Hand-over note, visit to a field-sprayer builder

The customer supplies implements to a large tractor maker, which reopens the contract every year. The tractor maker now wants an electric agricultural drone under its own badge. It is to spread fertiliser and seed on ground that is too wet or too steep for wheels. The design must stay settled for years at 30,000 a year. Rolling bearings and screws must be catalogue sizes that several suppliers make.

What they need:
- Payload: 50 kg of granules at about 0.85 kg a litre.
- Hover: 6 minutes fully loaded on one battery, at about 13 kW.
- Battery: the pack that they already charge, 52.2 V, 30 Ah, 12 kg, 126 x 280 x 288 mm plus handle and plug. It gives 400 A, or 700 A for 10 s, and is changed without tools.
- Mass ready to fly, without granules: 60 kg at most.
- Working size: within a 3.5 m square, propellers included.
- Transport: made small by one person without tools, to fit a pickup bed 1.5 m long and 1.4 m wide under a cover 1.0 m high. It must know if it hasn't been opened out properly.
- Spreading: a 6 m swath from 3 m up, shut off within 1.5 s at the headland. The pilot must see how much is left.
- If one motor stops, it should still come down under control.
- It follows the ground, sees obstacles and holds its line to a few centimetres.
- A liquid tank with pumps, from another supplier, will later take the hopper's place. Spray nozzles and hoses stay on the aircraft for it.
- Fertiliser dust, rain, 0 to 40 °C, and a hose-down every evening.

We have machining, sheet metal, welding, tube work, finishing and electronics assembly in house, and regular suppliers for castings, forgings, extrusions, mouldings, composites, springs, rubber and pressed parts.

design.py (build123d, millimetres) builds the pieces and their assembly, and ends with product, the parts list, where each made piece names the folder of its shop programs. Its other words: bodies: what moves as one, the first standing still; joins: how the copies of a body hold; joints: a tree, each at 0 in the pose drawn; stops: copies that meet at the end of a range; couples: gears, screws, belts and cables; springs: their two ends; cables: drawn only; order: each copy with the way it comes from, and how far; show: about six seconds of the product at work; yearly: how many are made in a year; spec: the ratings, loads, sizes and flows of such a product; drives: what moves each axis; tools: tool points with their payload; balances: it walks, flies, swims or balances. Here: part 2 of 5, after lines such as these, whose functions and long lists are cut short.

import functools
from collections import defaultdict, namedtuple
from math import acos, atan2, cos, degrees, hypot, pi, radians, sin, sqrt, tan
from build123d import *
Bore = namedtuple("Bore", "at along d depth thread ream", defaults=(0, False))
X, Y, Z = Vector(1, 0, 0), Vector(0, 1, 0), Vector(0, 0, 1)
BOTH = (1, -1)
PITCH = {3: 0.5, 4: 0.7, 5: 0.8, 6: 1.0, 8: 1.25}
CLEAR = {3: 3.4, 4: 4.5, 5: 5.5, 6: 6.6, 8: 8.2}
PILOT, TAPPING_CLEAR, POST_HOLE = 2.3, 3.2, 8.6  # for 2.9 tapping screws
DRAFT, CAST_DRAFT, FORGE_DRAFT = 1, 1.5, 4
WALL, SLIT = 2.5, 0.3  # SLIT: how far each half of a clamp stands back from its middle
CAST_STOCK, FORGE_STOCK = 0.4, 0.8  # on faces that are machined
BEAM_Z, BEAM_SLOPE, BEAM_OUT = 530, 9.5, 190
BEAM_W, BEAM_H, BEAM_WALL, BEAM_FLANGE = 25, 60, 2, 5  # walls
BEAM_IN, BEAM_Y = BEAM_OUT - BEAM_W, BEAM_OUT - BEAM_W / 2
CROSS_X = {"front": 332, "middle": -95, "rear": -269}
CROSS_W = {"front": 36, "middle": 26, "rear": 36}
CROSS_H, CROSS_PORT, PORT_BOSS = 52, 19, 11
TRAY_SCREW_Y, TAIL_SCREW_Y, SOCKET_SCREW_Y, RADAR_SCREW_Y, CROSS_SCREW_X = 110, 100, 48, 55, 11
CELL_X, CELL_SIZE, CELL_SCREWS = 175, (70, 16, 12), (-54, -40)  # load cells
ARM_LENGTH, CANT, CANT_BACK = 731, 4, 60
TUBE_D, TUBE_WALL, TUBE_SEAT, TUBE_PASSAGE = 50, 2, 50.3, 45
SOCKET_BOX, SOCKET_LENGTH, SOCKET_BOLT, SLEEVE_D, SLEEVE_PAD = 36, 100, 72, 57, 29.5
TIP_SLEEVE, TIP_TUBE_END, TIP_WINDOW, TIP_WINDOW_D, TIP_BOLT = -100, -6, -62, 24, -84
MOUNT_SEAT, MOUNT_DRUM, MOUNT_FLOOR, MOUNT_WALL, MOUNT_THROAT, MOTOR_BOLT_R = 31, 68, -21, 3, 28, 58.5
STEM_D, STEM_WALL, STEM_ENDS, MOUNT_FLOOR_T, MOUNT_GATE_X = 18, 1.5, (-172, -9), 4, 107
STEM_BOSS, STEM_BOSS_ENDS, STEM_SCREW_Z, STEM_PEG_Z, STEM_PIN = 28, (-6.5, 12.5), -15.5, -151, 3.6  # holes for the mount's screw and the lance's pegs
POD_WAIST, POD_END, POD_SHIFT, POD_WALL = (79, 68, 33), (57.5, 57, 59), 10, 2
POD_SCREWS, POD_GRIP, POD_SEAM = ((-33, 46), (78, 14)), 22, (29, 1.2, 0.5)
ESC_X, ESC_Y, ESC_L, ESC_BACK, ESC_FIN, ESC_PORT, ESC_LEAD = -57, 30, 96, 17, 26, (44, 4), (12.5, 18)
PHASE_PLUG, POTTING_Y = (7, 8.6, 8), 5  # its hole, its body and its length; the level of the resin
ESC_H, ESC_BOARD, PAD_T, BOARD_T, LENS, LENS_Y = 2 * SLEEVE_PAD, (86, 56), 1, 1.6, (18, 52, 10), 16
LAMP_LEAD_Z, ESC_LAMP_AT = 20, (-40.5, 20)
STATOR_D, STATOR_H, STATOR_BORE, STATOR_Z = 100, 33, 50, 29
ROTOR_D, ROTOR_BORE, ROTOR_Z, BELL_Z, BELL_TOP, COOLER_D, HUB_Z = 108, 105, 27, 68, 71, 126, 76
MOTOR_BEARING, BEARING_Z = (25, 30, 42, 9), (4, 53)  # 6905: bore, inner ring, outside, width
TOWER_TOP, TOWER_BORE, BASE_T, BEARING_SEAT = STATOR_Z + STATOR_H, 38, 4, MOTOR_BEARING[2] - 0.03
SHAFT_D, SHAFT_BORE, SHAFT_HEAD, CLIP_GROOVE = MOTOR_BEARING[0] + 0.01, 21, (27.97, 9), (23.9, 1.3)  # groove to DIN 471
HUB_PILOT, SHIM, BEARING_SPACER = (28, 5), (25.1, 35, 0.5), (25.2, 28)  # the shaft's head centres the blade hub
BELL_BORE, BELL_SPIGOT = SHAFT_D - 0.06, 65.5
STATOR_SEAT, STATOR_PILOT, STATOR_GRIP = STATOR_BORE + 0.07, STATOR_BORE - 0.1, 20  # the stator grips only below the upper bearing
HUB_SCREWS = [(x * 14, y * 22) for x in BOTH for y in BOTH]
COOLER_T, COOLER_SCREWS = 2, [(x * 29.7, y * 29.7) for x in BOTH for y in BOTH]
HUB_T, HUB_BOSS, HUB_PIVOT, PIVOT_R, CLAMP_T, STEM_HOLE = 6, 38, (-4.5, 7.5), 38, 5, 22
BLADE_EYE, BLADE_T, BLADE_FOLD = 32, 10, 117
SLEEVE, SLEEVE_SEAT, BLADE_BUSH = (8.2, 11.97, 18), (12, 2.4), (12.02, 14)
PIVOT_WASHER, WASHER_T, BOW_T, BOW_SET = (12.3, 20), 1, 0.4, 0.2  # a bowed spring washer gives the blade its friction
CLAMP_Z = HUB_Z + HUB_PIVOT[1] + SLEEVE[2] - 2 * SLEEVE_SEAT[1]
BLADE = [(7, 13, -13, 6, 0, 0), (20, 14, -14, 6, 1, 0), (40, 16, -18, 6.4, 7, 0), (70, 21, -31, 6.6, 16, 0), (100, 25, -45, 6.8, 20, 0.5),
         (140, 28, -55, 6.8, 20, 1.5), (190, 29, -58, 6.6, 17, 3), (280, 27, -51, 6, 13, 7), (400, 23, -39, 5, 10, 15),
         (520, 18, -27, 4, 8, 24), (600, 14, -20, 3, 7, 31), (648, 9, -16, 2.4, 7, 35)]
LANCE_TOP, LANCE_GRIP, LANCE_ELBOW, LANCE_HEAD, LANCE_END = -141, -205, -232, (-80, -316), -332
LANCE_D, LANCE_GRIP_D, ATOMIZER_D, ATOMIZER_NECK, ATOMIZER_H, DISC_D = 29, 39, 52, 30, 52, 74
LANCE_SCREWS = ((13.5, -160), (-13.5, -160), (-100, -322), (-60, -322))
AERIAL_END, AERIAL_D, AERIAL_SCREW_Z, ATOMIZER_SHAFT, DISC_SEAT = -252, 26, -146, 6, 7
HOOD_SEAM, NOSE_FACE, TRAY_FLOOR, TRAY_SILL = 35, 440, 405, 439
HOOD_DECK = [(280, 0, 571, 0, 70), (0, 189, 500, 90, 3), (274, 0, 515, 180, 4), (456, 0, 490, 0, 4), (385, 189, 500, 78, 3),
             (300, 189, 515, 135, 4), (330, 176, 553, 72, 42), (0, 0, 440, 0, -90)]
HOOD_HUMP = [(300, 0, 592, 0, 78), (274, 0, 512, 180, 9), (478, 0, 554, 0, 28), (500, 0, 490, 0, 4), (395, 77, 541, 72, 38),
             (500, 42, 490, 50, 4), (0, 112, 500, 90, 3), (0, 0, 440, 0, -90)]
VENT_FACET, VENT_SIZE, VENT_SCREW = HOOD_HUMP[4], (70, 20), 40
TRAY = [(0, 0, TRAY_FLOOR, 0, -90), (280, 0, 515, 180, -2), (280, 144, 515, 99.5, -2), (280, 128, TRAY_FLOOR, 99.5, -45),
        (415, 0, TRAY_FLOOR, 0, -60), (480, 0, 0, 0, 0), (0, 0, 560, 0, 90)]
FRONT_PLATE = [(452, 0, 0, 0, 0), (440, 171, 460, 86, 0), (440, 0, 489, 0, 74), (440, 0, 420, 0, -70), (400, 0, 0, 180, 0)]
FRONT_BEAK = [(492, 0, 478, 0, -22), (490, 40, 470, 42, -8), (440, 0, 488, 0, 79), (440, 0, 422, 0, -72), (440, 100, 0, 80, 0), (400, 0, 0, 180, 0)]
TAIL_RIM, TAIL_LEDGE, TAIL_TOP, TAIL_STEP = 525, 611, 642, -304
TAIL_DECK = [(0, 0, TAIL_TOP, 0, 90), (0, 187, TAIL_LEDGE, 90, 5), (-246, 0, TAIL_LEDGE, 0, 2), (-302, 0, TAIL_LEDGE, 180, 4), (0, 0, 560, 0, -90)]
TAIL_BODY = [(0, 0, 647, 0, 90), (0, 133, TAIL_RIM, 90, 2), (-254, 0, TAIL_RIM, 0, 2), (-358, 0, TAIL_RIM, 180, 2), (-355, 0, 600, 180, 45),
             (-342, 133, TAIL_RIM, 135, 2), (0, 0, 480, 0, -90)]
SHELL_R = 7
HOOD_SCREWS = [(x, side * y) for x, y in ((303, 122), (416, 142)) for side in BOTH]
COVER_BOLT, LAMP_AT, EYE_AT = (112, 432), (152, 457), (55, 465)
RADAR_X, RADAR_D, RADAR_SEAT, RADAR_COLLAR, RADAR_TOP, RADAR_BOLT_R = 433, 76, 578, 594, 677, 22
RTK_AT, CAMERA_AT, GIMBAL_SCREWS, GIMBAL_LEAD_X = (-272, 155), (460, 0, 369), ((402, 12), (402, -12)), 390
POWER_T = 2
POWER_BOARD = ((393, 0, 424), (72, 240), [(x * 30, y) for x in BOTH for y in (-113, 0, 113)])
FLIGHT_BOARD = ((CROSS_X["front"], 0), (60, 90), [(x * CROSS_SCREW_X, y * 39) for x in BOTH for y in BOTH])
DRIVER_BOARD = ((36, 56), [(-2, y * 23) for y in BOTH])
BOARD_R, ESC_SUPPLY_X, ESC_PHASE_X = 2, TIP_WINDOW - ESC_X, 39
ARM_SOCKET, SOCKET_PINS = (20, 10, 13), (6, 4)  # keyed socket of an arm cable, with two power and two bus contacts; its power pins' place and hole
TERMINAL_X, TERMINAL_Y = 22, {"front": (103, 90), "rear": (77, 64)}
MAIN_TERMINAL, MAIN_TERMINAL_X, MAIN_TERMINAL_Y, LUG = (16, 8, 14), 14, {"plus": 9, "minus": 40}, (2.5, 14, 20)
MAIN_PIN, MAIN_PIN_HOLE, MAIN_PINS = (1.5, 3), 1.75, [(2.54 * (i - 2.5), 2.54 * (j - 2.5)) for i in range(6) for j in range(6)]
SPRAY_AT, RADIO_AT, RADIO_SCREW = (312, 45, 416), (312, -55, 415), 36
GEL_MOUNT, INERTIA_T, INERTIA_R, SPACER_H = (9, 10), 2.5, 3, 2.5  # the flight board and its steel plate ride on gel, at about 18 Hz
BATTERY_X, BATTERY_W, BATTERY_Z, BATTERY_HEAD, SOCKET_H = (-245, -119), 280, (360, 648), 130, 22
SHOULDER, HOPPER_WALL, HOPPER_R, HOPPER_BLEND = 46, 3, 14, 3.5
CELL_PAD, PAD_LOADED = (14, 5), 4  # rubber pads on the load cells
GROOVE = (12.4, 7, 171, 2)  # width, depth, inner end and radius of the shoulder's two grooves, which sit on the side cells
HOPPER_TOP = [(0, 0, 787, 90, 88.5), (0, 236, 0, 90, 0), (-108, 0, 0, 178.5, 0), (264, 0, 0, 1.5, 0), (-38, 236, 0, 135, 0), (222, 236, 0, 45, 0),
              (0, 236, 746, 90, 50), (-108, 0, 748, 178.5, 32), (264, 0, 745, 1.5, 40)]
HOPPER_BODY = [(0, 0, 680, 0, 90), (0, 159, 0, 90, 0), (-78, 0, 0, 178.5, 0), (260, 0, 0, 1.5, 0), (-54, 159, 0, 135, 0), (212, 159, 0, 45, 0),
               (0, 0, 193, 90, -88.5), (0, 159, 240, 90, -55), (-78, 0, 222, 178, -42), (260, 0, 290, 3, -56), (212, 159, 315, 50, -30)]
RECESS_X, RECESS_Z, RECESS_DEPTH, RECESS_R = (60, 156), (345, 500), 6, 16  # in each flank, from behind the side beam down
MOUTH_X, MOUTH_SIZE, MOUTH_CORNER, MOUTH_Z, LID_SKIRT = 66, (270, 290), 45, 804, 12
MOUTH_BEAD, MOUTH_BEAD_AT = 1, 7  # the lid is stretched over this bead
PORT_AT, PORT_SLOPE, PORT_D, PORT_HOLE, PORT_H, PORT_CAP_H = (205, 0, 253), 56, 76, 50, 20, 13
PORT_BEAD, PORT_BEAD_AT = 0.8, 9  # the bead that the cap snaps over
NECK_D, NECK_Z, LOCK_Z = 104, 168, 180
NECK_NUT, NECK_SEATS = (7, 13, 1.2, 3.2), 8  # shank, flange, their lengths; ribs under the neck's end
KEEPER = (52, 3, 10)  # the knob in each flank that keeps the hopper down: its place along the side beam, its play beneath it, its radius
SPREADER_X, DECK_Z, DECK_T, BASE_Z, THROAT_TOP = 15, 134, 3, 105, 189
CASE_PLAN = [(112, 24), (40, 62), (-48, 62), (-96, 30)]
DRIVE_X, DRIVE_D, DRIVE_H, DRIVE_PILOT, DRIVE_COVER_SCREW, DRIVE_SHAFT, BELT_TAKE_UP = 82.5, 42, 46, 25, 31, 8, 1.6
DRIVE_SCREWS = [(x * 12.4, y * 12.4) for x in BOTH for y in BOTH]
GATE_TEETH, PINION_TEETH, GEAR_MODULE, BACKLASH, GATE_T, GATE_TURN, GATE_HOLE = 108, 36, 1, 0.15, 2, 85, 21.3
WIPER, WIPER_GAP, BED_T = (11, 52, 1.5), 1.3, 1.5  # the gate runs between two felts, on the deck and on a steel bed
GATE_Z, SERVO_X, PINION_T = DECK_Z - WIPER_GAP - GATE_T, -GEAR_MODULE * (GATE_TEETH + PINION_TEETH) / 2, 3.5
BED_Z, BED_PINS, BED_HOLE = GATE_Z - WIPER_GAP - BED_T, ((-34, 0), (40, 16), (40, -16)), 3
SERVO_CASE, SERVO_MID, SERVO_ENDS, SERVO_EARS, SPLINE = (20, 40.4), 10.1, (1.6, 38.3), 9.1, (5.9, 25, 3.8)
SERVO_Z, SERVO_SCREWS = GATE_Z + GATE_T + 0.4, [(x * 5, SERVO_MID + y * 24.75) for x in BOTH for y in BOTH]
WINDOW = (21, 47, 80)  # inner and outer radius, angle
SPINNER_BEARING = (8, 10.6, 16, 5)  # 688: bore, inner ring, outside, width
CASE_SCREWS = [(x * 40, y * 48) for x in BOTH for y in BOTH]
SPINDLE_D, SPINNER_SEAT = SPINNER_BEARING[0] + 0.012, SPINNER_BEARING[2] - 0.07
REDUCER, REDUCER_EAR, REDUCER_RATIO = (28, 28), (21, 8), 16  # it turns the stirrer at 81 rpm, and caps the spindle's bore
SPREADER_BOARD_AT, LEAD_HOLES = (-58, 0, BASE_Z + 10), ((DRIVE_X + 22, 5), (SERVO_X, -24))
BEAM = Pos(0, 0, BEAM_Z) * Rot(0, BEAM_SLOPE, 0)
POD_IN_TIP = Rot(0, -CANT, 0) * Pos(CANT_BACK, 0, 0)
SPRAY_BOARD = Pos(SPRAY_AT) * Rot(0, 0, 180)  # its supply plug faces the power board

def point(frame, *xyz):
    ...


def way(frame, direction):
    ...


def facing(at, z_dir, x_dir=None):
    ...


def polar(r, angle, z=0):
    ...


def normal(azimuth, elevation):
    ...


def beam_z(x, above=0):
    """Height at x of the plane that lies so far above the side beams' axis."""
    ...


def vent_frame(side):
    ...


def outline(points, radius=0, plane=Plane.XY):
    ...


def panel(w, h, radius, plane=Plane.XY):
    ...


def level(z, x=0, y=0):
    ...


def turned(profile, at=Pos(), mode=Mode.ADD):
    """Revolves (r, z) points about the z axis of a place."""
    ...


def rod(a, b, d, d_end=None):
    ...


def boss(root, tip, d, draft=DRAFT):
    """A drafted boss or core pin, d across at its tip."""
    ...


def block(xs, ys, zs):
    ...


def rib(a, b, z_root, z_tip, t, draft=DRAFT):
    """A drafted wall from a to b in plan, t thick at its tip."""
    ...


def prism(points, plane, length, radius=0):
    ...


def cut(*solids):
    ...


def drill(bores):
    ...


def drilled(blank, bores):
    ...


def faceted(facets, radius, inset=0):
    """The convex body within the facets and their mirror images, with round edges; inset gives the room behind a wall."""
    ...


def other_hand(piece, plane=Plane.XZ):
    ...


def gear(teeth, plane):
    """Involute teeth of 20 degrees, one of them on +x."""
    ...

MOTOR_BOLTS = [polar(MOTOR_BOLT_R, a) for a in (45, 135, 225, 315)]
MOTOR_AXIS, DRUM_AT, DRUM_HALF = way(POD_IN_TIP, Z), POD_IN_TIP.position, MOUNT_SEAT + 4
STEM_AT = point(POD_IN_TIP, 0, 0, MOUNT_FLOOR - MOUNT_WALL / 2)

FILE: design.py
MOUNT_BORES = [*[Bore(point(POD_IN_TIP, p + Z * (s * MOUNT_SEAT)), MOTOR_AXIS * -s, 4, 13, 10) for p in MOTOR_BOLTS for s in BOTH],
               Bore((TIP_WINDOW, SLEEVE_D / 2, 0), -Y, TIP_WINDOW_D, SLEEVE_D),
               Bore((TIP_BOLT, 0, SLEEVE_PAD), -Z, CLEAR[5], 2 * SLEEVE_PAD + 1),
               Bore(point(POD_IN_TIP, 0, 0, -MOUNT_SEAT), MOTOR_AXIS, STEM_D + 0.1, 24),
               Bore(point(POD_IN_TIP, 0, MOUNT_DRUM / 2 + 0.5, STEM_SCREW_Z), -Y, 6, MOUNT_WALL + 3),
               Bore(point(POD_IN_TIP, 0, STEM_BOSS / 2 + 0.4, STEM_SCREW_Z), -Y, 5, 10, 7.5)]
STEM_BORES = [Bore((0, STEM_D / 2, STEM_SCREW_Z), -Y, STEM_PIN, 4), Bore((0, STEM_D / 2, STEM_PEG_Z), -Y, STEM_PIN, STEM_D + 1)]


def at_height(p, z):
    return Vector(p.X, p.Y, z)


def mount_cores():
    """The drum's room, and the passage that leads to it through the sleeve."""
    return (boss(DRUM_AT + Z * DRUM_HALF, DRUM_AT + Z * MOUNT_FLOOR, MOUNT_DRUM - 2 * MOUNT_WALL - 1.5),
            boss(X * TIP_SLEEVE, X * (TIP_TUBE_END - 0.4), TUBE_SEAT - 3, 0.75),
            boss(X * (TIP_TUBE_END - 1), X * (CANT_BACK - 12), MOUNT_THROAT, 8))


@functools.cache
def mount_casting():
    """Its walls stand square to the tube; only the two seats for the motors are canted."""
    with BuildPart() as part:
        for s in BOTH:
            add(boss(at_height(DRUM_AT, 0), DRUM_AT + Z * (s * DRUM_HALF), MOUNT_DRUM))
            for seat in (point(POD_IN_TIP, p + Z * (s * MOUNT_SEAT)) for p in MOTOR_BOLTS):
                add([boss(at_height(seat, 0), seat + Z * s, 8), rib((seat + DRUM_AT) / 2, seat, 0, seat.Z - 3 * s, 2.4)])
        add(rod(X * TIP_SLEEVE, X * (TIP_TUBE_END + 3), SLEEVE_D))
        add(rod(X * (TIP_TUBE_END + 3), X * (CANT_BACK - 12), SLEEVE_D, MOUNT_THROAT + 7))
        add([boss(X * TIP_BOLT, (TIP_BOLT, 0, s * SLEEVE_PAD), 12, 8) for s in BOTH])
        cut(*mount_cores())
        cut(boss(DRUM_AT - Z * DRUM_HALF, DRUM_AT + Z * (MOUNT_FLOOR - MOUNT_FLOOR_T), MOUNT_DRUM - 2 * MOUNT_WALL - 1, 3))
        add([boss(STEM_AT, STEM_AT + Z * z, STEM_BOSS, 3) for z in STEM_BOSS_ENDS])
        cut(boss(*[STEM_AT + Z * z for z in STEM_BOSS_ENDS], STEM_D - 3.5, 3))
        for s in BOTH:
            cut(rod(DRUM_AT + MOTOR_AXIS * (s * MOUNT_SEAT), DRUM_AT + MOTOR_AXIS * (s * 45), 2 * MOTOR_BOLT_R + 12))
        split(bisect_by=Plane.YZ.offset(MOUNT_GATE_X), keep=Keep.BOTTOM)  # flat for the gate
    return part.part


def make_motor_mount():
    with BuildPart() as part:
        add(mount_casting())
        cut(rod(X * TIP_SLEEVE, X * TIP_TUBE_END, TUBE_SEAT))
        drill(MOUNT_BORES)
    return part.part


def make_stem():
    """The fixed tube through the lower motor"""
    with BuildPart() as part:
        with BuildSketch(level(STEM_ENDS[0])):
            Circle(STEM_D / 2)
            Circle(STEM_D / 2 - STEM_WALL, mode=Mode.SUBTRACT)
        extrude(amount=STEM_ENDS[1] - STEM_ENDS[0])
        drill(STEM_BORES)
    return part.part


def pod_body(inset=0):
    """Two cones and a waist, with a seam round each end of the waist."""
    (a, b, _), (seam, wide, deep), sections = POD_WAIST, POD_SEAM, []
    groove = [] if inset else [(a, b, seam - wide / 2), (a - deep, b - deep, seam), (a, b, seam + wide / 2)]
    rows = [*[(*row, POD_SHIFT) for row in (*groove, POD_WAIST)], (*POD_END, 0)]
    for s, (a, b, z, shift) in [*[(-1, row) for row in rows[::-1]], *[(1, row) for row in rows]]:
        with BuildSketch(level(s * z, shift)) as section:
            Ellipse(a - inset, b - inset)
        sections.append(section.sketch)
    with BuildPart() as body:
        loft(sections, ruled=True)
    return body.part


def pod_openings():
    """For the arm, and for the phase leads beside it."""
    return rod((-90, 0, 0), (-40, 0, 0), SLEEVE_D + 1.4), prism([(-1, -25), (46, -23), (46, 23), (-1, 25)], Plane.YZ.offset(-90), 50)


def pod_wells(d=6):
    return [boss((x, 70, s * z), (x, floor, s * z), d, 0.5) for x, z in POD_SCREWS for s, floor in ((1, WALL), (-1, 8))]


def make_pod_cover():
    """One half; the other is the same, turned over. Its upper screws pass through, its lower ones bite."""
    with BuildPart() as bosses:
        for x, z in POD_SCREWS:
            add([boss((x, 70, z), (x, 0, z), 9, 0.5), boss((x, 70, -z), (x, 0, -z), 9, 0.5)])
        for z in (-POD_GRIP, POD_GRIP):  # ribs that grip the mount's drum
            extrude(panel(38, 2, 0.6, Plane((0, 70, z), X, -Y)), 44, taper=0.5)
        for s in BOTH:
            cut(Rot(0, s * CANT, 0) * rod(Z * -DRUM_HALF, Z * DRUM_HALF, MOUNT_DRUM + 2 * (DRUM_HALF - POD_GRIP) * tan(radians(DRAFT))))
        add(pod_body(POD_WALL / 2), mode=Mode.INTERSECT)
    with BuildPart() as part:
        add(pod_body())
        cut(pod_body(POD_WALL))
        add(bosses.part)
        split(bisect_by=Plane.ZX.offset(SLIT))
        cut(*pod_openings(), *pod_wells())
        for x, z in POD_SCREWS:
            cut(rod((x, 0, z), (x, 9, z), TAPPING_CLEAR), rod((x, 0, -z), (x, 9, -z), PILOT))
    return part.part


def esc_section():
    """A finned channel with a screw port at each lip; y points away from the arm."""
    half, fins = ESC_L / 2, 17
    with BuildSketch() as sketch:
        with Locations((0, ESC_PORT[1])):
            Rectangle(ESC_L, ESC_BACK + WALL - ESC_PORT[1], align=(Align.CENTER, Align.MIN))
            Rectangle(ESC_L - 2 * WALL, ESC_BACK - ESC_PORT[1], align=(Align.CENTER, Align.MIN), mode=Mode.SUBTRACT)
        with Locations(*[((half - 1) * (2 * k / (fins - 1) - 1), (ESC_BACK + 0.5 + ESC_FIN) / 2) for k in range(fins)]):
            SlotOverall(ESC_FIN - ESC_BACK - 0.5, 2, rotation=90)
        with Locations(*[(s * ESC_PORT[0], ESC_PORT[1]) for s in BOTH]):
            Circle(ESC_PORT[1])
            Circle((4 - PITCH[4]) / 2, mode=Mode.SUBTRACT)
    return sketch.sketch


ESC_BORES = [*[Bore((x * ESC_PORT[0], ESC_PORT[1], s * ESC_H / 2), Z * -s, 4, 13, 10) for x in BOTH for s in BOTH],
             *[Bore((ESC_L / 2, ESC_LEAD[0], k * ESC_LEAD[1]), -X, PHASE_PLUG[0], WALL + 0.5) for k in (-1, 0, 1)],
             Bore((-ESC_L / 2, ESC_LEAD[0], LAMP_LEAD_Z), X, 5, WALL + 0.5)]


def make_controller_case():
    with BuildPart() as part:
        extrude(esc_section(), ESC_H / 2, both=True)
        drill(ESC_BORES)
    return part.part


def phase_plug_frames():
    return [facing((ESC_L / 2, ESC_LEAD[0], k * ESC_LEAD[1]), X) for k in (-1, 0, 1)]


BOARD_IN_CASE = facing((0, ESC_BACK - PAD_T, 0), -Y, X)


def make_potting():
    """Poured round the board's parts while the case lies on its fins between two dams"""
    with BuildPart() as part:
        add(block((WALL - ESC_L / 2, ESC_L / 2 - WALL), (POTTING_Y, ESC_BACK), (-ESC_H / 2, ESC_H / 2)))
        extrude(esc_section(), ESC_H, both=True, mode=Mode.SUBTRACT)
        extrude(panel(*ESC_BOARD, BOARD_R, Plane(BOARD_IN_CASE).offset(-PAD_T)), PAD_T + BOARD_T, mode=Mode.SUBTRACT)
        extrude(panel(ARM_SOCKET[1], ARM_SOCKET[0], 1, Plane(BOARD_IN_CASE * Pos(ESC_SUPPLY_X, 0, 0))), ESC_BACK, mode=Mode.SUBTRACT)
        cut(*[at * make_phase_plug() for at in phase_plug_frames()], rod((-ESC_L / 2, ESC_LEAD[0], LAMP_LEAD_Z), (WALL + 0.5 - ESC_L / 2, ESC_LEAD[0], LAMP_LEAD_Z), 5))
    return part.part


LID_SCREWS = [(ESC_X + x * ESC_PORT[0], s * (ESC_Y + ESC_PORT[1])) for x in BOTH for s in BOTH]


def make_controller_lid():
    x0, x1, w = ESC_X - ESC_L / 2 - LENS[2], ESC_X + ESC_L / 2 + 1, 2 * (ESC_Y + ESC_BACK + WALL)
    with BuildPart() as part:
        extrude(panel(x1 - x0, w, 4, level(0, (x0 + x1) / 2)), WALL, taper=10)
        for x in (-22, -36, -50):
            for s in BOTH:
                extrude(panel(9, 14, 3, level(WALL, x, s * 14)), -WALL, taper=3, mode=Mode.SUBTRACT)
        cut(rod((x1 + 67, 0, 0), (x1 + 67, 0, WALL), 144, 145))  # clears the pod
        with Locations(*LID_SCREWS):
            Hole(CLEAR[4] / 2)
        with Locations((TIP_BOLT, 0)):
            Hole(CLEAR[5] / 2)
    return part.part


def make_lamp_lens():
    w, h, depth = LENS
    with BuildPart() as part:
        extrude(panel(w, h, 3.5), depth, taper=2)
        fillet(part.edges().group_by(Axis.Z)[-1], 2.5)
        extrude(panel(w - 4, h - 4, 1.5), depth - 2, taper=2, mode=Mode.SUBTRACT)
    return part.part


# ---------------------------------------------------------------- motors and propellers

SEAT_LOW, SEAT_HIGH, LEAD_IN = BEARING_Z[0] + MOTOR_BEARING[3], BEARING_Z[1], 0.5


@functools.cache
def base_casting():
    seat, tower, bore = MOTOR_BEARING[2] / 2, STATOR_BORE / 2, TOWER_BORE / 2
    with BuildPart() as part:
        turned([(0, 0), (MOUNT_DRUM / 2, 0), (MOUNT_DRUM / 2 - 0.2, BASE_T - 1), (tower + 2, BASE_T - 1), (tower + 1.5, STATOR_Z + 0.4),
                (tower + 0.9, STATOR_Z + 0.4), (tower + 0.3, TOWER_TOP), (0, TOWER_TOP)])
        for p in MOTOR_BOLTS:
            add([rib(p * 0.4, p, 0, BASE_T - 0.5, 7, 3), boss(p, p + Z * BASE_T, 8.6, 3)])
            web = rib(p * 0.4, p * 0.88, 1, 20, 2.4, CAST_DRAFT)
            add(web.split(Plane(p * 0.88 + Z * 3, z_dir=p.normalized() * 0.55 + Z), Keep.BOTTOM))
        turned([(0, 0), (seat - 0.3, 0), (seat - 0.9, SEAT_LOW - 0.4), (bore + 0.9, SEAT_LOW - 0.4), (bore, SEAT_HIGH + 0.4),
                (seat - 0.9, SEAT_HIGH + 0.4), (seat - 0.3, TOWER_TOP), (0, TOWER_TOP)], mode=Mode.SUBTRACT)
        cut(*[boss(p + Z * BASE_T, p, CLEAR[4], 3) for p in MOTOR_BOLTS])
    return part.part


def make_motor_base():
    seat, tower, pilot, step = BEARING_SEAT / 2, STATOR_SEAT / 2, STATOR_PILOT / 2, STATOR_Z + STATOR_GRIP
    with BuildPart() as part:
        add(base_casting())
        for mouth, floor, s in ((0, SEAT_LOW, 1), (TOWER_TOP, SEAT_HIGH, -1)):  # N7 seats for 6905 bearings
            turned([(0, mouth), (seat + LEAD_IN, mouth), (seat, mouth + s * LEAD_IN), (seat, floor), (0, floor)], mode=Mode.SUBTRACT)
        turned([(pilot - LEAD_IN, TOWER_TOP), (pilot, TOWER_TOP - LEAD_IN), (pilot, step + 1), (tower, step), (tower, STATOR_Z),
                (tower + 5, STATOR_Z), (tower + 5, TOWER_TOP)], mode=Mode.SUBTRACT)
    return part.part


BELL_BORES = [*[Bore((x, y, HUB_Z), -Z, 4, 12, 10) for x, y in HUB_SCREWS], *[Bore((x, y, HUB_Z - COOLER_T), -Z, 3, 9, 7.5) for x, y in COOLER_SCREWS]]
HEAD_SEAT = SHAFT_HEAD[0] + 4


@functools.cache
def bell_casting():
    r, spigot, bore, nose = ROTOR_D / 2, ROTOR_BORE / 2, MOTOR_BEARING[0] / 2, MOTOR_BEARING[1] / 2
    low, high = TOWER_TOP - CAST_STOCK, BELL_TOP + CAST_STOCK
    with BuildPart() as part:
        turned([(bore - 0.4, low), (nose - 0.5, low), (nose + 1.5, TOWER_TOP + 1.5), (nose + 1.8, BELL_Z), (spigot - 2.2, BELL_Z),
                (spigot - 2, BELL_SPIGOT), (spigot + 0.3, BELL_SPIGOT), (spigot + 0.5, BELL_Z), (r, BELL_Z), (r, BELL_TOP),
                (HEAD_SEAT / 2, BELL_TOP), (HEAD_SEAT / 2 - 0.4, high), (bore - 0.8, high)])
        add([boss((x, y, BELL_TOP), (x, y, HUB_Z + CAST_STOCK), 8, 3) for x, y in HUB_SCREWS])
        add([boss((x, y, BELL_TOP), (x, y, HUB_Z - COOLER_T), 5.6, 3) for x, y in COOLER_SCREWS])
        cut(*[boss(polar(40, a, BELL_TOP), polar(40, a, BELL_Z), 14, 4) for a in range(30, 360, 30) if a != 180])
    return part.part


def make_rotor_bell():
    r, spigot = BELL_BORE / 2, ROTOR_BORE / 2
    with BuildPart() as part:
        add(bell_casting())
        split(bisect_by=level(TOWER_TOP))
        split(bisect_by=level(HUB_Z), keep=Keep.BOTTOM)
        turned([(0, TOWER_TOP), (r + 0.3, TOWER_TOP), (r, TOWER_TOP + 0.3), (r, BELL_TOP), (HEAD_SEAT / 2 + 1, BELL_TOP), (HEAD_SEAT / 2 + 1, HUB_Z), (0, HUB_Z)],
               mode=Mode.SUBTRACT)
        turned([(spigot - 0.3, BELL_SPIGOT), (spigot, BELL_SPIGOT + 0.3), (spigot, BELL_Z), (spigot + 3, BELL_Z), (spigot + 3, BELL_SPIGOT)], mode=Mode.SUBTRACT)
        drill(BELL_BORES)
    return part.part


CLIP_Z = BEARING_Z[0] - SHIM[2]


def make_motor_shaft():
    r, (head_d, head_h), (groove_d, groove_w), top = SHAFT_D / 2, SHAFT_HEAD, CLIP_GROOVE, CLIP_Z
    with BuildPart() as part:
        turned([(SHAFT_BORE / 2, 0), (r - LEAD_IN, 0), (r, LEAD_IN), (r, top - groove_w), (groove_d / 2, top - groove_w), (groove_d / 2, top), (r, top),
                (r, BELL_TOP), (head_d / 2, BELL_TOP), (head_d / 2, BELL_TOP + head_h), (SHAFT_BORE / 2, BELL_TOP + head_h)])
    return part.part


def make_bearing_spacer():
    """Between the inner rings, so that the shaft is pressed in without load on the balls"""
    with BuildPart() as part:
        with BuildSketch():
            Circle(BEARING_SPACER[1] / 2)
            Circle(BEARING_SPACER[0] / 2, mode=Mode.SUBTRACT)
        extrude(amount=SEAT_HIGH - SEAT_LOW)
    return part.part


def make_cooling_cover():
    r, under, bore = COOLER_D / 2, HUB_Z - COOLER_T, HUB_PILOT[0] / 2 + 0.4
    with BuildPart() as part:
        turned([(bore, under), (r, under), (r, HUB_Z), (bore + 0.1, HUB_Z)])
        add([rib(polar(49, a), polar(r - 1.5, a), under, BELL_TOP, 1.4, 2) for a in range(0, 360, 20)])
        with Locations(*HUB_SCREWS):
            Hole(4.4)
        with Locations(*COOLER_SCREWS):
            Hole(CLEAR[3] / 2)
        with Locations((PIVOT_R, 0), (-PIVOT_R, 0)):
            Hole(8.8)
    return part.part


HUB_BORES = [*[Bore((s * PIVOT_R, 0, HUB_PIVOT[1]), -Z, 8, 17, 15) for s in BOTH], *[Bore((x, y, HUB_T), -Z, CLEAR[4], HUB_T + 1) for x, y in HUB_SCREWS]]


HUB_PAD = (38, 54)  # the milled face that lies on the bell


def hub_forging():
    top = CLAMP_Z - HUB_Z - 0.6  # the clamp stands on the two pivot sleeves, not on this boss
    with BuildPart() as part:
        extrude(outline([(52, -10), (52, 10), (18, 29), (-18, 29), (-52, 10), (-52, -10), (-18, -29), (18, -29)], 9), HUB_T, taper=FORGE_DRAFT)
        extrude(panel(*HUB_PAD, 6), -FORGE_STOCK, taper=20)
        add(boss((0, 0, 1), (0, 0, top), HUB_BOSS, FORGE_DRAFT))
        for s in BOTH:
            add([boss((s * PIVOT_R, 0, 0), (s * PIVOT_R, 0, z), d, FORGE_DRAFT) for z, d in ((HUB_PIVOT[0], 16), (HUB_PIVOT[1] + FORGE_STOCK, PIVOT_WASHER[1]))])
        cut(boss((0, 0, top), (0, 0, -FORGE_STOCK), HUB_PILOT[0] - 2.6, FORGE_DRAFT + 1))
    return part.part


def make_blade_hub():
    (pilot, deep), (seat, sunk), face = HUB_PILOT, SLEEVE_SEAT, HUB_PIVOT[1]
    with BuildPart() as part:
        add(hub_forging())
        cut(block((-HUB_PAD[0] / 2 - 1, HUB_PAD[0] / 2 + 1), (-HUB_PAD[1], HUB_PAD[1]), (-2, 0)))
        turned([(0, 0), (pilot / 2 + LEAD_IN, 0), (pilot / 2, LEAD_IN), (pilot / 2, deep), (0, deep)], mode=Mode.SUBTRACT)
        drill(HUB_BORES)
        for s in BOTH:
            turned([(0, face - sunk), (seat / 2, face - sunk), (seat / 2, face - 0.3), (seat / 2 + 0.3, face), (12, face), (12, face + 2), (0, face + 2)],
                   Pos(s * PIVOT_R, 0, 0), Mode.SUBTRACT)
    return part.part


CLAMP_BORES = [Bore((s * PIVOT_R, 0, CLAMP_T), -Z, CLEAR[8], CLAMP_T + 1) for s in BOTH]
STEM_BORE = Bore((0, 0, CLAMP_T + 3), -Z, STEM_HOLE, CLAMP_T + 4)


def clamp_forging():
    with BuildPart() as part:
        with BuildSketch() as plan:
            Circle(HUB_BOSS / 2 + 4)
            SlotCenterToCenter(2 * PIVOT_R, 26)
            fillet(plan.vertices().filter_by(lambda v: abs(v.X) < PIVOT_R - 1 and abs(v.Y) > 1), 14)
        extrude(amount=CLAMP_T, taper=3 * FORGE_DRAFT)
        add(boss((0, 0, CLAMP_T), (0, 0, CLAMP_T + 3), 31, 20))
        cut(boss((0, 0, 0), (0, 0, 4), 24, 20))
    return part.part


def blade_clamp(bores):
    seat, sunk = SLEEVE_SEAT
    with BuildPart() as part:
        add(clamp_forging())
        drill(bores)
        for s in BOTH:
            turned([(0, 0), (seat / 2 + 0.3, 0), (seat / 2, 0.3), (seat / 2, sunk), (0, sunk)], Pos(s * PIVOT_R, 0, 0), Mode.SUBTRACT)
    return part.part


def make_upper_clamp():
    return blade_clamp(CLAMP_BORES)


def make_lower_clamp():
    return blade_clamp([*CLAMP_BORES, STEM_BORE])


def aerofoil(x, lead, trail, thickness, pitch, rise):
    """A section with a land of 1 at both edges, where the mould parts."""
    shape = ((0, 0), (0.04, 0.45), (0.14, 0.82), (0.32, 1), (0.55, 0.87), (0.8, 0.48), (1, 0))
    upper = 0.5 + pitch / 100
    top, bottom = ([Vector(x, y := lead + (trail - lead) * u, rise + y * tan(radians(pitch)) + s * (0.5 + share * t * (thickness - 1))) for u, t in shape]
                   for s, share in ((1, upper), (-1, 1 - upper)))
    steps = [sqrt(u) for u, _ in shape]
    return Face(Wire([Edge.make_spline(top, parameters=steps), Edge.make_line(top[-1], bottom[-1]),
                      Edge.make_spline(bottom, parameters=steps), Edge.make_line(bottom[0], top[0])]))


@functools.cache
def make_ccw_blade():
    r, half = BLADE_EYE / 2, BLADE_T / 2
    with BuildPart() as part:
        loft([aerofoil(*row) for row in BLADE])
        turned([(0, -half), (r - 0.1, -half), (r, -2.6), (r, 2.6), (r - 0.1, half), (0, half)], Rot(0, 0, 180))
        for s in BOTH:  # the eye is cored from both sides
            turned([(10.1, s * half), (10.3, s * 2.4), (13, s * 2.4), (13.2, s * half)], Rot(0, 0, 180), Mode.SUBTRACT)
        Hole(BLADE_BUSH[1] / 2 - 0.04)
    return part.part


def make_cw_blade():
    return other_hand(make_ccw_blade())


# ---------------------------------------------------------------- spray lances

def lance_body(inset=0):
    (head_x, head_z), r, grip, dome = LANCE_HEAD, LANCE_D / 2 - inset, LANCE_GRIP_D / 2 - inset, ATOMIZER_D / 2 - inset
    with BuildPart() as body:
        turned([(0, LANCE_TOP - inset), (grip - 3, LANCE_TOP - inset - 1), (grip, LANCE_TOP - 9), (grip, LANCE_GRIP + 8), (r, LANCE_GRIP), (r, LANCE_ELBOW), (0, LANCE_ELBOW)])
        with Locations((0, 0, LANCE_ELBOW)):
            Sphere(r + 0.8)
        add(rod((0, 0, LANCE_ELBOW), (head_x + 4, 0, head_z + 3), 2 * r - 1))
        turned([(0, head_z + 22 - inset), (dome - 13, head_z + 21 - inset), (dome, head_z + 6 - inset / 2), (dome, LANCE_END + inset + 1), (0, LANCE_END + inset)], Pos(head_x, 0, 0))
    return body.part


def lance_openings():
    return rod((0, 0, LANCE_TOP + 1), (0, 0, STEM_ENDS[0]), STEM_D), rod((LANCE_HEAD[0], 0, LANCE_END - 1), (LANCE_HEAD[0], 0, LANCE_END + 5), ATOMIZER_NECK)


def lance_wells(hole):
    return [boss((x, 30, z), (x, WALL if hole > PILOT else 7.5, z), 5.8, 0.5) for x, z in LANCE_SCREWS]


def lance_peg():
    """It enters the stem's cross hole, and so carries and clocks the lance"""
    return boss((0, STEM_D / 2 + 0.5, STEM_PEG_Z), (0, STEM_D / 2 - STEM_WALL, STEM_PEG_Z), STEM_PIN - 0.2)


def lance_half(hole):
    with BuildPart() as inside:
        add([boss((x, 30, z), (x, 0, z), 8.4, 0.5) for x, z in LANCE_SCREWS])
        for z, t in ((STEM_ENDS[0] + 2, 2), (STEM_PEG_Z, STEM_PIN - 0.2)):  # ribs that grip the stem
            turned([(0, z - t / 2), (22, z - t / 2 - 0.5), (22, z + t / 2 + 0.5), (0, z + t / 2)])
        add(lance_body(WALL / 2), mode=Mode.INTERSECT)
    with BuildPart() as part:
        add(lance_body())
        cut(lance_body(WALL))
        add(inside.part)
        split(bisect_by=Plane.ZX.offset(SLIT))
        cut(*lance_openings(), *lance_wells(hole), *[rod((x, 0, z), (x, 9, z), hole) for x, z in LANCE_SCREWS])
        add(lance_peg())
    return part.part


def make_lance_cap():
    return lance_half(TAPPING_CLEAR)


def make_lance_back():
    return other_hand(lance_half(PILOT))


def flatted(d, flat, z0, z1):
    """A round seat with one flat toward +x."""
    return rod((0, 0, z0), (0, 0, z1), d).split(Plane.YZ.offset(flat), Keep.BOTTOM)


def make_atomizer_disc():
    r = DISC_D / 2
    with BuildPart() as part:
        turned([(CLEAR[3] / 2, -9), (4.8, -9), (6, -2), (r, -2), (r, 0), (CLEAR[3] / 2, 0)])
        add([rib(polar(15, a), polar(r - 1.5, a), 0, 2.5, 1.2, 2) for a in range(0, 360, 20)])
        cut(flatted(ATOMIZER_SHAFT + 0.1, ATOMIZER_SHAFT / 2 - 0.45, -DISC_SEAT, 0))
    return part.part


# ---------------------------------------------------------------- nose and tail

SEAM = Plane(BEAM * Pos(0, 0, HOOD_SEAM))
RADAR_BOLTS = [polar(RADAR_BOLT_R, a) for a in (0, 120, 240)]
TRAY_SCREWS = [(CROSS_X["front"] + x * CROSS_SCREW_X, s * TRAY_SCREW_Y) for s in BOTH for x in BOTH]
TRAY_SEAT, TAIL_SEAT = beam_z(CROSS_X["front"]) - CROSS_H / 2, beam_z(CROSS_X["rear"]) + CROSS_H / 2
TAIL_SCREWS = [(CROSS_X["rear"] - CROSS_SCREW_X, s * TAIL_SCREW_Y) for s in BOTH]
HOOD_BORES = [Bore(point(vent_frame(side), s * VENT_SCREW, 0, 0), way(vent_frame(side), -Z), PILOT, 11) for side in BOTH for s in BOTH]
COVER_BORES = [Bore((NOSE_FACE, s * COVER_BOLT[0], COVER_BOLT[1]), -X, PILOT, 9) for s in BOTH]


def hood_seat(x):
    return beam_z(x, HOOD_SEAM) - 2


TRAY_TOWERS = [Vector(x, y, TRAY_SEAT) for x, y in TRAY_SCREWS] + [Vector(x, y, hood_seat(x)) for x, y in HOOD_SCREWS]
TRAY_BORES = COVER_BORES + [Bore((x, y, hood_seat(x)), -Z, TAPPING_CLEAR, WALL + 1) for x, y in HOOD_SCREWS]


@functools.cache
def hood_body(inset=0):
    with BuildPart() as body:
        add([faceted(HOOD_DECK, SHELL_R, inset), faceted(HOOD_HUMP, SHELL_R, inset)])
        add(boss((RADAR_X, 0, 520), (RADAR_X, 0, RADAR_SEAT - inset), RADAR_D - 5 - 2 * inset, 3))
    return body.part


@functools.cache
def hood_moulding():
    with BuildPart() as bosses:
        add([boss((x, y, RADAR_SEAT), (x, y, hood_seat(x)), 6, 0.5) for x, y in HOOD_SCREWS])
        add([boss(at_height(p, RADAR_SEAT), p - Z * 5, 5.4) for p in (Vector(b.at) + b.along * 5 for b in HOOD_BORES)])
        add(hood_body(WALL / 2), mode=Mode.INTERSECT)
    with BuildPart() as part:
        add(hood_body())
        cut(hood_body(WALL))
        split(bisect_by=SEAM)
        add(bosses.part)
        cut(*[rod((x, y, hood_seat(x)), (x, y, hood_seat(x) + 10), PILOT) for x, y in HOOD_SCREWS])
        with Locations((RADAR_X, 0, RADAR_SEAT)):
            Hole(8)
            with Locations(*RADAR_BOLTS):
                Hole(CLEAR[4] / 2)
        for side in BOTH:
            extrude(panel(VENT_SIZE[0] - 6, VENT_SIZE[1] - 10, 3, Plane(Pos(0, 0, 1) * vent_frame(side))), 8, dir=-Z, mode=Mode.SUBTRACT)
    return part.part


def make_nose_hood():
    return drilled(hood_moulding(), HOOD_BORES)

def make_vent_grille():
    with BuildPart() as part:
        with BuildSketch():
            RectangleRounded(*VENT_SIZE, 3)
            SlotCenterToCenter(2 * VENT_SCREW, 8)
            with GridLocations(7, 0, 9, 1):
                SlotOverall(VENT_SIZE[1] - 5, 3.6, rotation=70, mode=Mode.SUBTRACT)
            with GridLocations(2 * VENT_SCREW, 0, 2, 1):
                Circle(TAPPING_CLEAR / 2, mode=Mode.SUBTRACT)
        extrude(amount=WALL)
    return part.part


COLLAR_RIM = Plane(Vector(HOOD_HUMP[0][:3]) - Vector(RADAR_X, 0, RADAR_SEAT - 0.3), z_dir=normal(*HOOD_HUMP[0][3:]))


def make_radar_collar():
    r, top = RADAR_D / 2, RADAR_COLLAR - RADAR_SEAT
    with BuildPart() as part:
        turned([(8, 0), (r + 0.6, 0), (r + 3, -36), (r + 5.4, -36), (r + 2.2, top), (r + 0.5, top), (r + 0.2, WALL), (8, WALL)])
        split(bisect_by=COLLAR_RIM)
        with Locations(*RADAR_BOLTS):
            Hole(CLEAR[4] / 2)
    return part.part


@functools.cache
def tray_body(inset=0):
    front = Plane((NOSE_FACE - inset, 0, EYE_AT[1]), z_dir=normal(0, -0.7 if inset else 0))
    return faceted(TRAY, SHELL_R, inset).split(front, Keep.BOTTOM)


def board_posts(screws=False):
    """Tops of the posts in the nose tray, or the screws' seats on the boards."""
    boards = ((Pos(POWER_BOARD[0]), POWER_BOARD[2], POWER_T), (SPRAY_BOARD, DRIVER_BOARD[1], BOARD_T),
              (Pos(RADIO_AT), [(0, s * RADIO_SCREW) for s in BOTH], BOARD_T))
    return [point(at, *p, t if screws else 0) for at, holes, t in boards for p in holes]


def tray_wells():
    """The insides of the towers by which the tray hangs, and holds the hood."""
    return [boss(at_height(p, TRAY_FLOOR - 1), p - Z * WALL, 10, 0.6) for p in TRAY_TOWERS]


def tray_notches():
    """For the cross beam, and the window behind the front cover."""
    x, half, top = CROSS_X["front"], CROSS_W["front"] / 2 + 0.5, BEAM_Z
    return (prism([(x - half, TRAY_SEAT - 0.5), (x + half, TRAY_SEAT - 0.5), (x + half + 4, top), (x - half - 4, top)], Plane.XZ.offset(-180), 360),
            prism([(-156, TRAY_SILL), (156, TRAY_SILL), (160, top), (-160, top)], Plane.YZ.offset(NOSE_FACE - 4), 8, 6))


@functools.cache
def tray_moulding():
    under = lambda p: at_height(p, TRAY_FLOOR - 1)
    with BuildPart() as inside:
        add([boss(under(p), p, 14.5, 0.6) for p in TRAY_TOWERS] + [boss(under(p), p, 6) for p in board_posts()])
        add([boss((*p, TRAY_FLOOR), (*p, TRAY_FLOOR + 9), 6) for p in GIMBAL_SCREWS])
        add([rib((NOSE_FACE - 7.5, s * COVER_BOLT[0]), (NOSE_FACE - 2, s * COVER_BOLT[0]), TRAY_FLOOR, TRAY_SILL - 1, 5.6, 0.5) for s in BOTH])
        add(tray_body(WALL / 2), mode=Mode.INTERSECT)
    with BuildPart() as part:
        add(tray_body())
        cut(tray_body(WALL))
        split(bisect_by=SEAM, keep=Keep.BOTTOM)
        cut(*tray_notches())
        add(inside.part)
        cut(*tray_wells(), *[rod((*p, TRAY_SEAT - WALL), (*p, TRAY_SEAT), CLEAR[4]) for p in TRAY_SCREWS])
        cut(*[rod(p, p - Z * POST_HOLE, PILOT) for p in board_posts()], *[rod((*p, TRAY_FLOOR), (*p, TRAY_FLOOR + 9), PILOT) for p in GIMBAL_SCREWS])
        cut(rod((GIMBAL_LEAD_X, 0, TRAY_FLOOR), (GIMBAL_LEAD_X, 0, TRAY_FLOOR + WALL), 7))
    return part.part


def make_nose_tray():
    return drilled(tray_moulding(), TRAY_BORES)


@functools.cache
def front_body(inset=0):
    return faceted(FRONT_PLATE, 5, inset).fuse(faceted(FRONT_BEAK, 5, inset))


FRONT_X = FRONT_PLATE[0][0]
LAMP_SCREW, STEREO_SCREW, STEREO_X = 18, 28, 458


def front_wells():
    return [boss(Vector(b.at) + X * 30, Vector(b.at) + X * WALL, 6.2) for b in COVER_BORES]


@functools.cache
def make_front_cover():
    with BuildPart() as inside:
        for s in BOTH:
            add(boss((500, s * COVER_BOLT[0], COVER_BOLT[1]), (NOSE_FACE, s * COVER_BOLT[0], COVER_BOLT[1]), 10.5))
            add(boss((500, s * STEREO_SCREW, EYE_AT[1]), (STEREO_X, s * STEREO_SCREW, EYE_AT[1]), 5.6, 0.5))
        add(front_body(WALL / 2), mode=Mode.INTERSECT)
    with BuildPart() as part:
        add(front_body())
        cut(front_body(WALL))
        split(bisect_by=Plane.YZ.offset(NOSE_FACE))
        add(inside.part)
        cut(*front_wells())
        for s in BOTH:
            at = lambda x, p, dz=0: (x, s * p[0], p[1] + dz)
            cut(rod(at(NOSE_FACE, COVER_BOLT), at(NOSE_FACE + WALL, COVER_BOLT), TAPPING_CLEAR))
            cut(boss(at(500, EYE_AT), at(STEREO_X, EYE_AT), 15.4), rod((STEREO_X, s * STEREO_SCREW, EYE_AT[1]), (STEREO_X + 25, s * STEREO_SCREW, EYE_AT[1]), PILOT))
            cut(*[rod(at(FRONT_X - WALL, LAMP_AT, dz), at(FRONT_X, LAMP_AT, dz), CLEAR[3] if dz else 7) for dz in (-LAMP_SCREW, 0, LAMP_SCREW)])
    return part.part


@functools.cache
def tail_body(inset=0):
    return faceted(TAIL_DECK, SHELL_R, inset).split(level(TAIL_LEDGE - 1 - inset)).fuse(faceted(TAIL_BODY, SHELL_R, inset))


def tail_notch():
    """What the tail cover leaves free for the frame."""
    return prism([(TAIL_STEP - 5, TAIL_RIM - 1), (TAIL_STEP, TAIL_LEDGE), (0, TAIL_LEDGE), (0, TAIL_RIM - 1)], Plane.XZ.offset(-300), 600)


def tail_wells():
    """Over its two screws, and round the battery's head."""
    bay = Solid.extrude_taper(panel(98, BATTERY_HEAD + 8, 6, level(TAIL_TOP + 10, BATTERY_X[0])).face(), Z * -40, 2)
    return [bay, *[boss((*p, TAIL_TOP + 10), (*p, TAIL_SEAT + WALL), 8.4) for p in TAIL_SCREWS]]


@functools.cache
def make_tail_cover():
    with BuildPart() as towers:
        add([boss((*p, TAIL_TOP + 10), (*p, TAIL_SEAT), 13) for p in TAIL_SCREWS])
        add(tail_body(WALL / 2), mode=Mode.INTERSECT)
    with BuildPart() as part:
        add(tail_body())
        cut(tail_body(WALL))
        split(bisect_by=level(TAIL_RIM))
        cut(tail_notch())
        add(towers.part)
        cut(*tail_wells(), *[rod((*p, TAIL_SEAT), (*p, TAIL_SEAT + WALL), CLEAR[4]) for p in TAIL_SCREWS])
        with Locations(*[(RTK_AT[0], s * RTK_AT[1], TAIL_TOP) for s in BOTH]):
            Hole(6.2, WALL)
    return part.part


def board(size, holes, t=BOARD_T):
    with BuildPart() as part:
        extrude(panel(*size, BOARD_R), t)
        if holes:
            with Locations(*holes):
                Hole(TAPPING_CLEAR / 2)
    return part.part


def make_inertia_plate():
    """The mass on the flight board's gel mounts"""
    with BuildPart() as part:
        extrude(panel(*FLIGHT_BOARD[1], INERTIA_R), INERTIA_T)
        with Locations(*FLIGHT_BOARD[2]):
            Hole(CLEAR[3] / 2)
    return part.part


def make_power_board():
    with BuildPart() as part:
        add(board(*POWER_BOARD[1:], POWER_T))
        with Locations(*[(MAIN_TERMINAL_X, side * y) for y in MAIN_TERMINAL_Y.values() for side in BOTH]):
            with Locations(*MAIN_PINS):
                Hole(MAIN_PIN_HOLE / 2)
        with Locations(*[(TERMINAL_X + s * SOCKET_PINS[0], side * y) for ys in TERMINAL_Y.values() for y in ys for side in BOTH for s in BOTH]):
            Hole(SOCKET_PINS[1] / 2)
    return part.part


def make_flight_board():
    return board(*FLIGHT_BOARD[1:])


def make_driver_board():
    return board(*DRIVER_BOARD)


def make_controller_board():
    return board(ESC_BOARD, [])


# ---------------------------------------------------------------- hopper and spreader

PORT = facing(PORT_AT, normal(0, -PORT_SLOPE), Y)
KEEPER_AT = point(BEAM, KEEPER[0], 0, -BEAM_H / 2 - sum(KEEPER[1:]))
HOPPER_BORES = [*[Bore((SPREADER_X, s * NECK_D / 2, LOCK_Z), Y * -s, NECK_NUT[0], HOPPER_WALL + 2) for s in BOTH],
                *[Bore((KEEPER_AT.X, s * HOPPER_BODY[1][1], KEEPER_AT.Z), Y * -s, NECK_NUT[0], HOPPER_WALL + 2) for s in BOTH],
                Bore(point(PORT, 0, 0, PORT_H), way(PORT, -Z), PORT_HOLE, HOPPER_WALL + 2)]


def shoulder_facet():
    """The hopper's shoulder lies on the three load cells; it rises to the sides, which gives its draft."""
    slope = tan(radians(BEAM_SLOPE))
    middle = CROSS_H / 2 + CELL_SIZE[2] + PAD_LOADED * hypot(1, slope)
    crown = (beam_z(0, SHOULDER) - BEAM_Z - middle) / BEAM_Y
    return 0, 0, BEAM_Z + middle, degrees(atan2(crown, -slope)), -degrees(atan2(1, hypot(slope, crown)))


def shoulder_grooves(inset):
    w, depth, end, r = GROOVE
    at = facing(point(BEAM, CELL_X, BEAM_Y, SHOULDER), -normal(*shoulder_facet()[3:]), way(BEAM, X))
    with BuildPart() as groove:
        add(at * rib((0, end - BEAM_Y), (0, 90), -2, depth - r, w, 25))
        offset(amount=r + inset, kind=Kind.ARC)
    return groove.part, groove.part.mirror(Plane.XZ)


def flank_recesses(inset):
    flank, run = HOPPER_BODY[1][1], sqrt(RECESS_DEPTH * (2 * RECESS_R - RECESS_DEPTH))
    xs, zs = ((low + run, high - run) for low, high in (RECESS_X, RECESS_Z))
    with BuildPart() as pad:
        add(block(xs, (flank - RECESS_DEPTH + RECESS_R, flank + 20), zs))
        offset(amount=RECESS_R + inset, kind=Kind.ARC)
    return pad.part, pad.part.mirror(Plane.XZ)


def mouth(z, inset=0):
    x, y, c = MOUTH_SIZE[0] / 2, MOUTH_SIZE[1] / 2, MOUTH_CORNER
    half = [(x + 3, 0), (x, y - c), (x - c, y), (c - x, y), (-x, y - c)]
    with BuildSketch(level(z, MOUTH_X)) as sketch:
        add(outline(half + [(-a, -b) for a, b in half], 30))
        if inset:
            offset(amount=-inset)
    return sketch.sketch


@functools.cache
def hopper_body(inset=0, past=0):
    r, top, z = PORT_D / 2 - inset, PORT_H - inset, PORT_H - PORT_BEAD_AT
    bead = [(r, z - PORT_BEAD), (r + PORT_BEAD, z), (r + PORT_BEAD, z + 1.5), (r, z + 3.5)]
    joined = [faceted(HOPPER_BODY, HOPPER_R, inset), Solid.extrude(mouth(MOUTH_Z + past, inset).face(), Z * (-60 - past)),
              rod((SPREADER_X, 0, NECK_Z - past), (SPREADER_X, 0, NECK_Z + 60), NECK_D - 2 * inset),
              PORT * revolved([(0, -30), (r, -30), *bead, (r, top - 1), (0, top)])]
    with BuildPart() as body:
        add(faceted([*HOPPER_TOP, shoulder_facet()], HOPPER_R, inset))
        for shape in joined:
            before = body.part
            add(shape)
            fillet(new_edges(before, shape, combined=body.part), HOPPER_BLEND + inset)
        for pad in flank_recesses(inset):
            before = body.part
            cut(pad)
            fillet(new_edges(before, pad, combined=body.part), HOPPER_R - inset)
        z = MOUTH_Z - MOUTH_BEAD_AT
        ridge = (-1.6, -0.2), (0, MOUTH_BEAD), (2, MOUTH_BEAD), (5.5, -0.2)
        loft([mouth(z + up, 1.1 * inset - out) for up, out in ridge], ruled=True)  # the wall thickens a little in the bead
        cut(*shoulder_grooves(inset))
    return body.part


@functools.cache
def make_hopper():
    with BuildPart() as part:
        add(hopper_body())
        cut(hopper_body(HOPPER_WALL, 1))
        drill(HOPPER_BORES)
    return part.part


def make_hopper_lid():
    wide, z = MOUTH_BEAD + 0.1, -MOUTH_BEAD_AT
    with BuildPart() as part:
        extrude(mouth(-LID_SKIRT, -wide - WALL), LID_SKIRT + WALL, taper=DRAFT)
        fillet(part.edges().group_by(Axis.Z)[-1], 2)
        extrude(mouth(-LID_SKIRT, -WALL - 4), WALL)
        loft([mouth(up, -out) for up, out in ((-LID_SKIRT, wide), (z - 2.6, 0.1), (z - 1.4, 0.1), (z, wide + 0.1), (0, wide))], ruled=True, mode=Mode.SUBTRACT)
        add([rib((MOUTH_X - 110, y), (MOUTH_X + 110, y), 0, -10, 1.6) for y in (-75, 0, 75)])
    return part.part


def make_port_cap():
    r, depth, z = PORT_D / 2 + PORT_BEAD + 0.1, PORT_CAP_H, -PORT_BEAD_AT
    barb = [(r + 0.08, z + 0.08), (r - PORT_BEAD, z - PORT_BEAD), (r, -depth)]
    with BuildPart() as part:
        turned([(0, 0), (r - 6.9, 0), (r - 6.8, -0.85), (r, -1.02), *barb, (r + 2.2, -depth), (r + 1.9, WALL), (0, WALL)])
        add([rib(polar(r + 1.5, a), polar(r + 4, a), -depth, 0, 2) for a in range(15, 360, 30)])
        extrude(panel(13, 14, 3, level(-depth, r + 7)), WALL)  # tab to peel it off by
    return part.part


def case_plan(z, inset=0):
    with BuildSketch(level(z)) as sketch:
        add(outline(CASE_PLAN + [(x, -y) for x, y in CASE_PLAN[::-1]], 28))
        if inset:
            offset(amount=-inset)
    return sketch.sketch


def windows(z, grow=0):
    """The two sector outlets for the grain."""
    inner, outer, angle = WINDOW
    with BuildSketch(level(z)) as sketch:
        Circle(outer + grow)
        Circle(inner - grow, mode=Mode.SUBTRACT)
        apex = Y * (-grow / sin(radians(angle / 2)))
        add(outline([apex, apex + polar(90, 90 - angle / 2), apex + polar(90, 90 + angle / 2)]), mode=Mode.INTERSECT)
        fillet(sketch.vertices(), 3 + grow)
    return [sketch.sketch, sketch.sketch.rotate(Axis.Z, 180)]


DECK_TOP, LOCK_SEAT, UPPER_BEARING_Z, LOWER_BEARING_Z = DECK_Z + DECK_T, NECK_D / 2 + 5.4, DECK_Z - SPINNER_BEARING[3], BASE_Z + WALL
THROAT_BORES = [Bore((0, s * LOCK_SEAT, LOCK_Z), Y * -s, CLEAR[5], 8) for s in BOTH]
GLAND = facing((CASE_PLAN[-1][0], 0, DECK_Z), normal(180, -2), Y) * Pos(0, 14, 0)
CASE_BORES = [Bore(GLAND.position, way(GLAND, -Z), 12.2, WALL + 1)]


def throat_moulding():
    r, seat, (shaft, ring) = NECK_D / 2, SPINNER_SEAT - 0.6, SPINNER_BEARING[:2]
    with BuildPart() as part:
        extrude(case_plan(DECK_Z), DECK_T)
        turned([(r + 0.1, DECK_TOP), (r + 3.5, DECK_TOP), (r + 3, THROAT_TOP), (r + 1.2, THROAT_TOP), (r + 0.55, THROAT_TOP - 1.2)])
        add([rib(polar(r - HOPPER_WALL, a), polar(r + 1, a), DECK_TOP, NECK_Z - 0.1, 2, 0.5) for a in (360 * (k + 0.5) / NECK_SEATS for k in range(NECK_SEATS))])
        add([rib((-6, s * (LOCK_SEAT - 2)), (6, s * (LOCK_SEAT - 2)), DECK_TOP, THROAT_TOP - 1, 3.8, 0.5) for s in BOTH])
        add(boss((0, 0, DECK_Z), (0, 0, UPPER_BEARING_Z), GATE_HOLE - 0.45))
        for xy, z0, z1, d, pilot in [*[(p, DECK_Z, DECK_Z + 15, 8.4, 3.4) for p in CASE_SCREWS],
                                     *[((SERVO_X + x, y), DECK_Z, SERVO_Z + SERVO_EARS, 6, PILOT) for x, y in SERVO_SCREWS],
                                     *[((DRIVE_X, s * DRIVE_COVER_SCREW), DECK_TOP, DECK_Z - 5, 6, PILOT) for s in BOTH],
                                     *[((s * REDUCER_EAR[0], 0), DECK_TOP, DECK_TOP + REDUCER_EAR[1], 6, PILOT) for s in BOTH]]:
            add(boss((*xy, z0), (*xy, z1), d))
            cut(rod((*xy, z0), (*xy, z1), pilot))
        turned([(0, UPPER_BEARING_Z), (seat / 2 + 0.7, UPPER_BEARING_Z), (seat / 2, UPPER_BEARING_Z + 0.7), (seat / 2, DECK_Z),
                (ring / 2 + 1, DECK_Z), (shaft / 2 + 0.3, DECK_Z + 1), (shaft / 2 + 0.3, DECK_TOP), (0, DECK_TOP)], mode=Mode.SUBTRACT)
        for window in windows(DECK_Z):
            extrude(window, DECK_T, taper=3, mode=Mode.SUBTRACT)
        with BuildSketch(level(DECK_Z)):
            with Locations((SERVO_X, SERVO_MID)):
                RectangleRounded(SERVO_CASE[0] + 0.5, SERVO_CASE[1] + 0.5, 1)
            with Locations(*LEAD_HOLES):
                Circle(1.4)
            with Locations((DRIVE_X, 0)):
                SlotCenterToCenter(BELT_TAKE_UP, DRIVE_PILOT + 0.3)
                with Locations(*DRIVE_SCREWS):
                    SlotCenterToCenter(BELT_TAKE_UP, CLEAR[4])
        extrude(amount=DECK_T, mode=Mode.SUBTRACT)
    return part.part


def with_bearing_seat(moulding, z, bores):
    """Bored for a 688 bearing."""
    with BuildPart() as part:
        add(moulding)
        cut(rod((0, 0, z), (0, 0, z + SPINNER_BEARING[3]), SPINNER_SEAT))
        drill(bores)
    return part.part


def make_spreader_throat():
    return with_bearing_seat(throat_moulding(), UPPER_BEARING_Z, THROAT_BORES)


def case_moulding():
    seat, (shaft, ring, _, width) = SPINNER_SEAT - 0.6, SPINNER_BEARING
    with BuildPart() as part:
        extrude(case_plan(DECK_Z), BASE_Z - DECK_Z, taper=2)
        fillet(part.edges().group_by(Axis.Z)[0], 3)
        extrude(case_plan(DECK_Z, WALL), LOWER_BEARING_Z - DECK_Z, taper=2, mode=Mode.SUBTRACT)
        for chute, window in zip(windows(BASE_Z, 3.4), windows(BED_Z, 1)):
            extrude(chute, BED_Z - BASE_Z, taper=DRAFT)
            extrude(window, BASE_Z - BED_Z, taper=DRAFT, mode=Mode.SUBTRACT)
        for p in BED_PINS:
            add([boss((*p, BASE_Z + 1), (*p, BED_Z), 4.2, 0.5), boss((*p, BED_Z), (*p, BED_Z + BED_T - 0.3), BED_HOLE - 0.3, 3)])
        top = LOWER_BEARING_Z + width
        add(boss((0, 0, BASE_Z), (0, 0, top), seat + 2 * WALL))
        turned([(0, top), (seat / 2 + 0.7, top), (seat / 2, top - 0.7), (seat / 2, LOWER_BEARING_Z), (ring / 2 + 1, LOWER_BEARING_Z),
                (shaft / 2 + 0.3, LOWER_BEARING_Z - 1), (shaft / 2 + 0.3, BASE_Z), (0, BASE_Z)], mode=Mode.SUBTRACT)
        for p in CASE_SCREWS:
            add(boss((*p, BASE_Z), (*p, DECK_Z), 8.6, 0.5))
            cut(boss((*p, DECK_Z), (*p, BASE_Z), CLEAR[4], 0.5))
        for p in (Vector(SPREADER_BOARD_AT) + Vector(hole) for hole in DRIVER_BOARD[1]):
            add(boss((p.X, p.Y, BASE_Z), p, 6))
            cut(rod(p, p - Z * POST_HOLE, PILOT))
    return part.part


def make_spreader_case():
    return with_bearing_seat(case_moulding(), LOWER_BEARING_Z, CASE_BORES)


def make_gate():
    with BuildPart() as part:
        extrude(gear(GATE_TEETH, Plane.XY), GATE_T)
        for window in windows(0):
            extrude(window, GATE_T, mode=Mode.SUBTRACT)
        Hole(GATE_HOLE / 2)
    return part.part


def gate_liner(t, holes=()):
    """It covers the whole sweep of the gate's windows, but for the two outlets."""
    with BuildPart() as part:
        with BuildSketch():
            Circle(WIPER[1])
            Circle(WIPER[0], mode=Mode.SUBTRACT)
        extrude(amount=t)
        for window in windows(0):
            extrude(window, t, mode=Mode.SUBTRACT)
        if holes:
            with Locations(*holes):
                Hole(BED_HOLE / 2)
    return part.part


def make_gate_wiper():
    return gate_liner(WIPER[2])
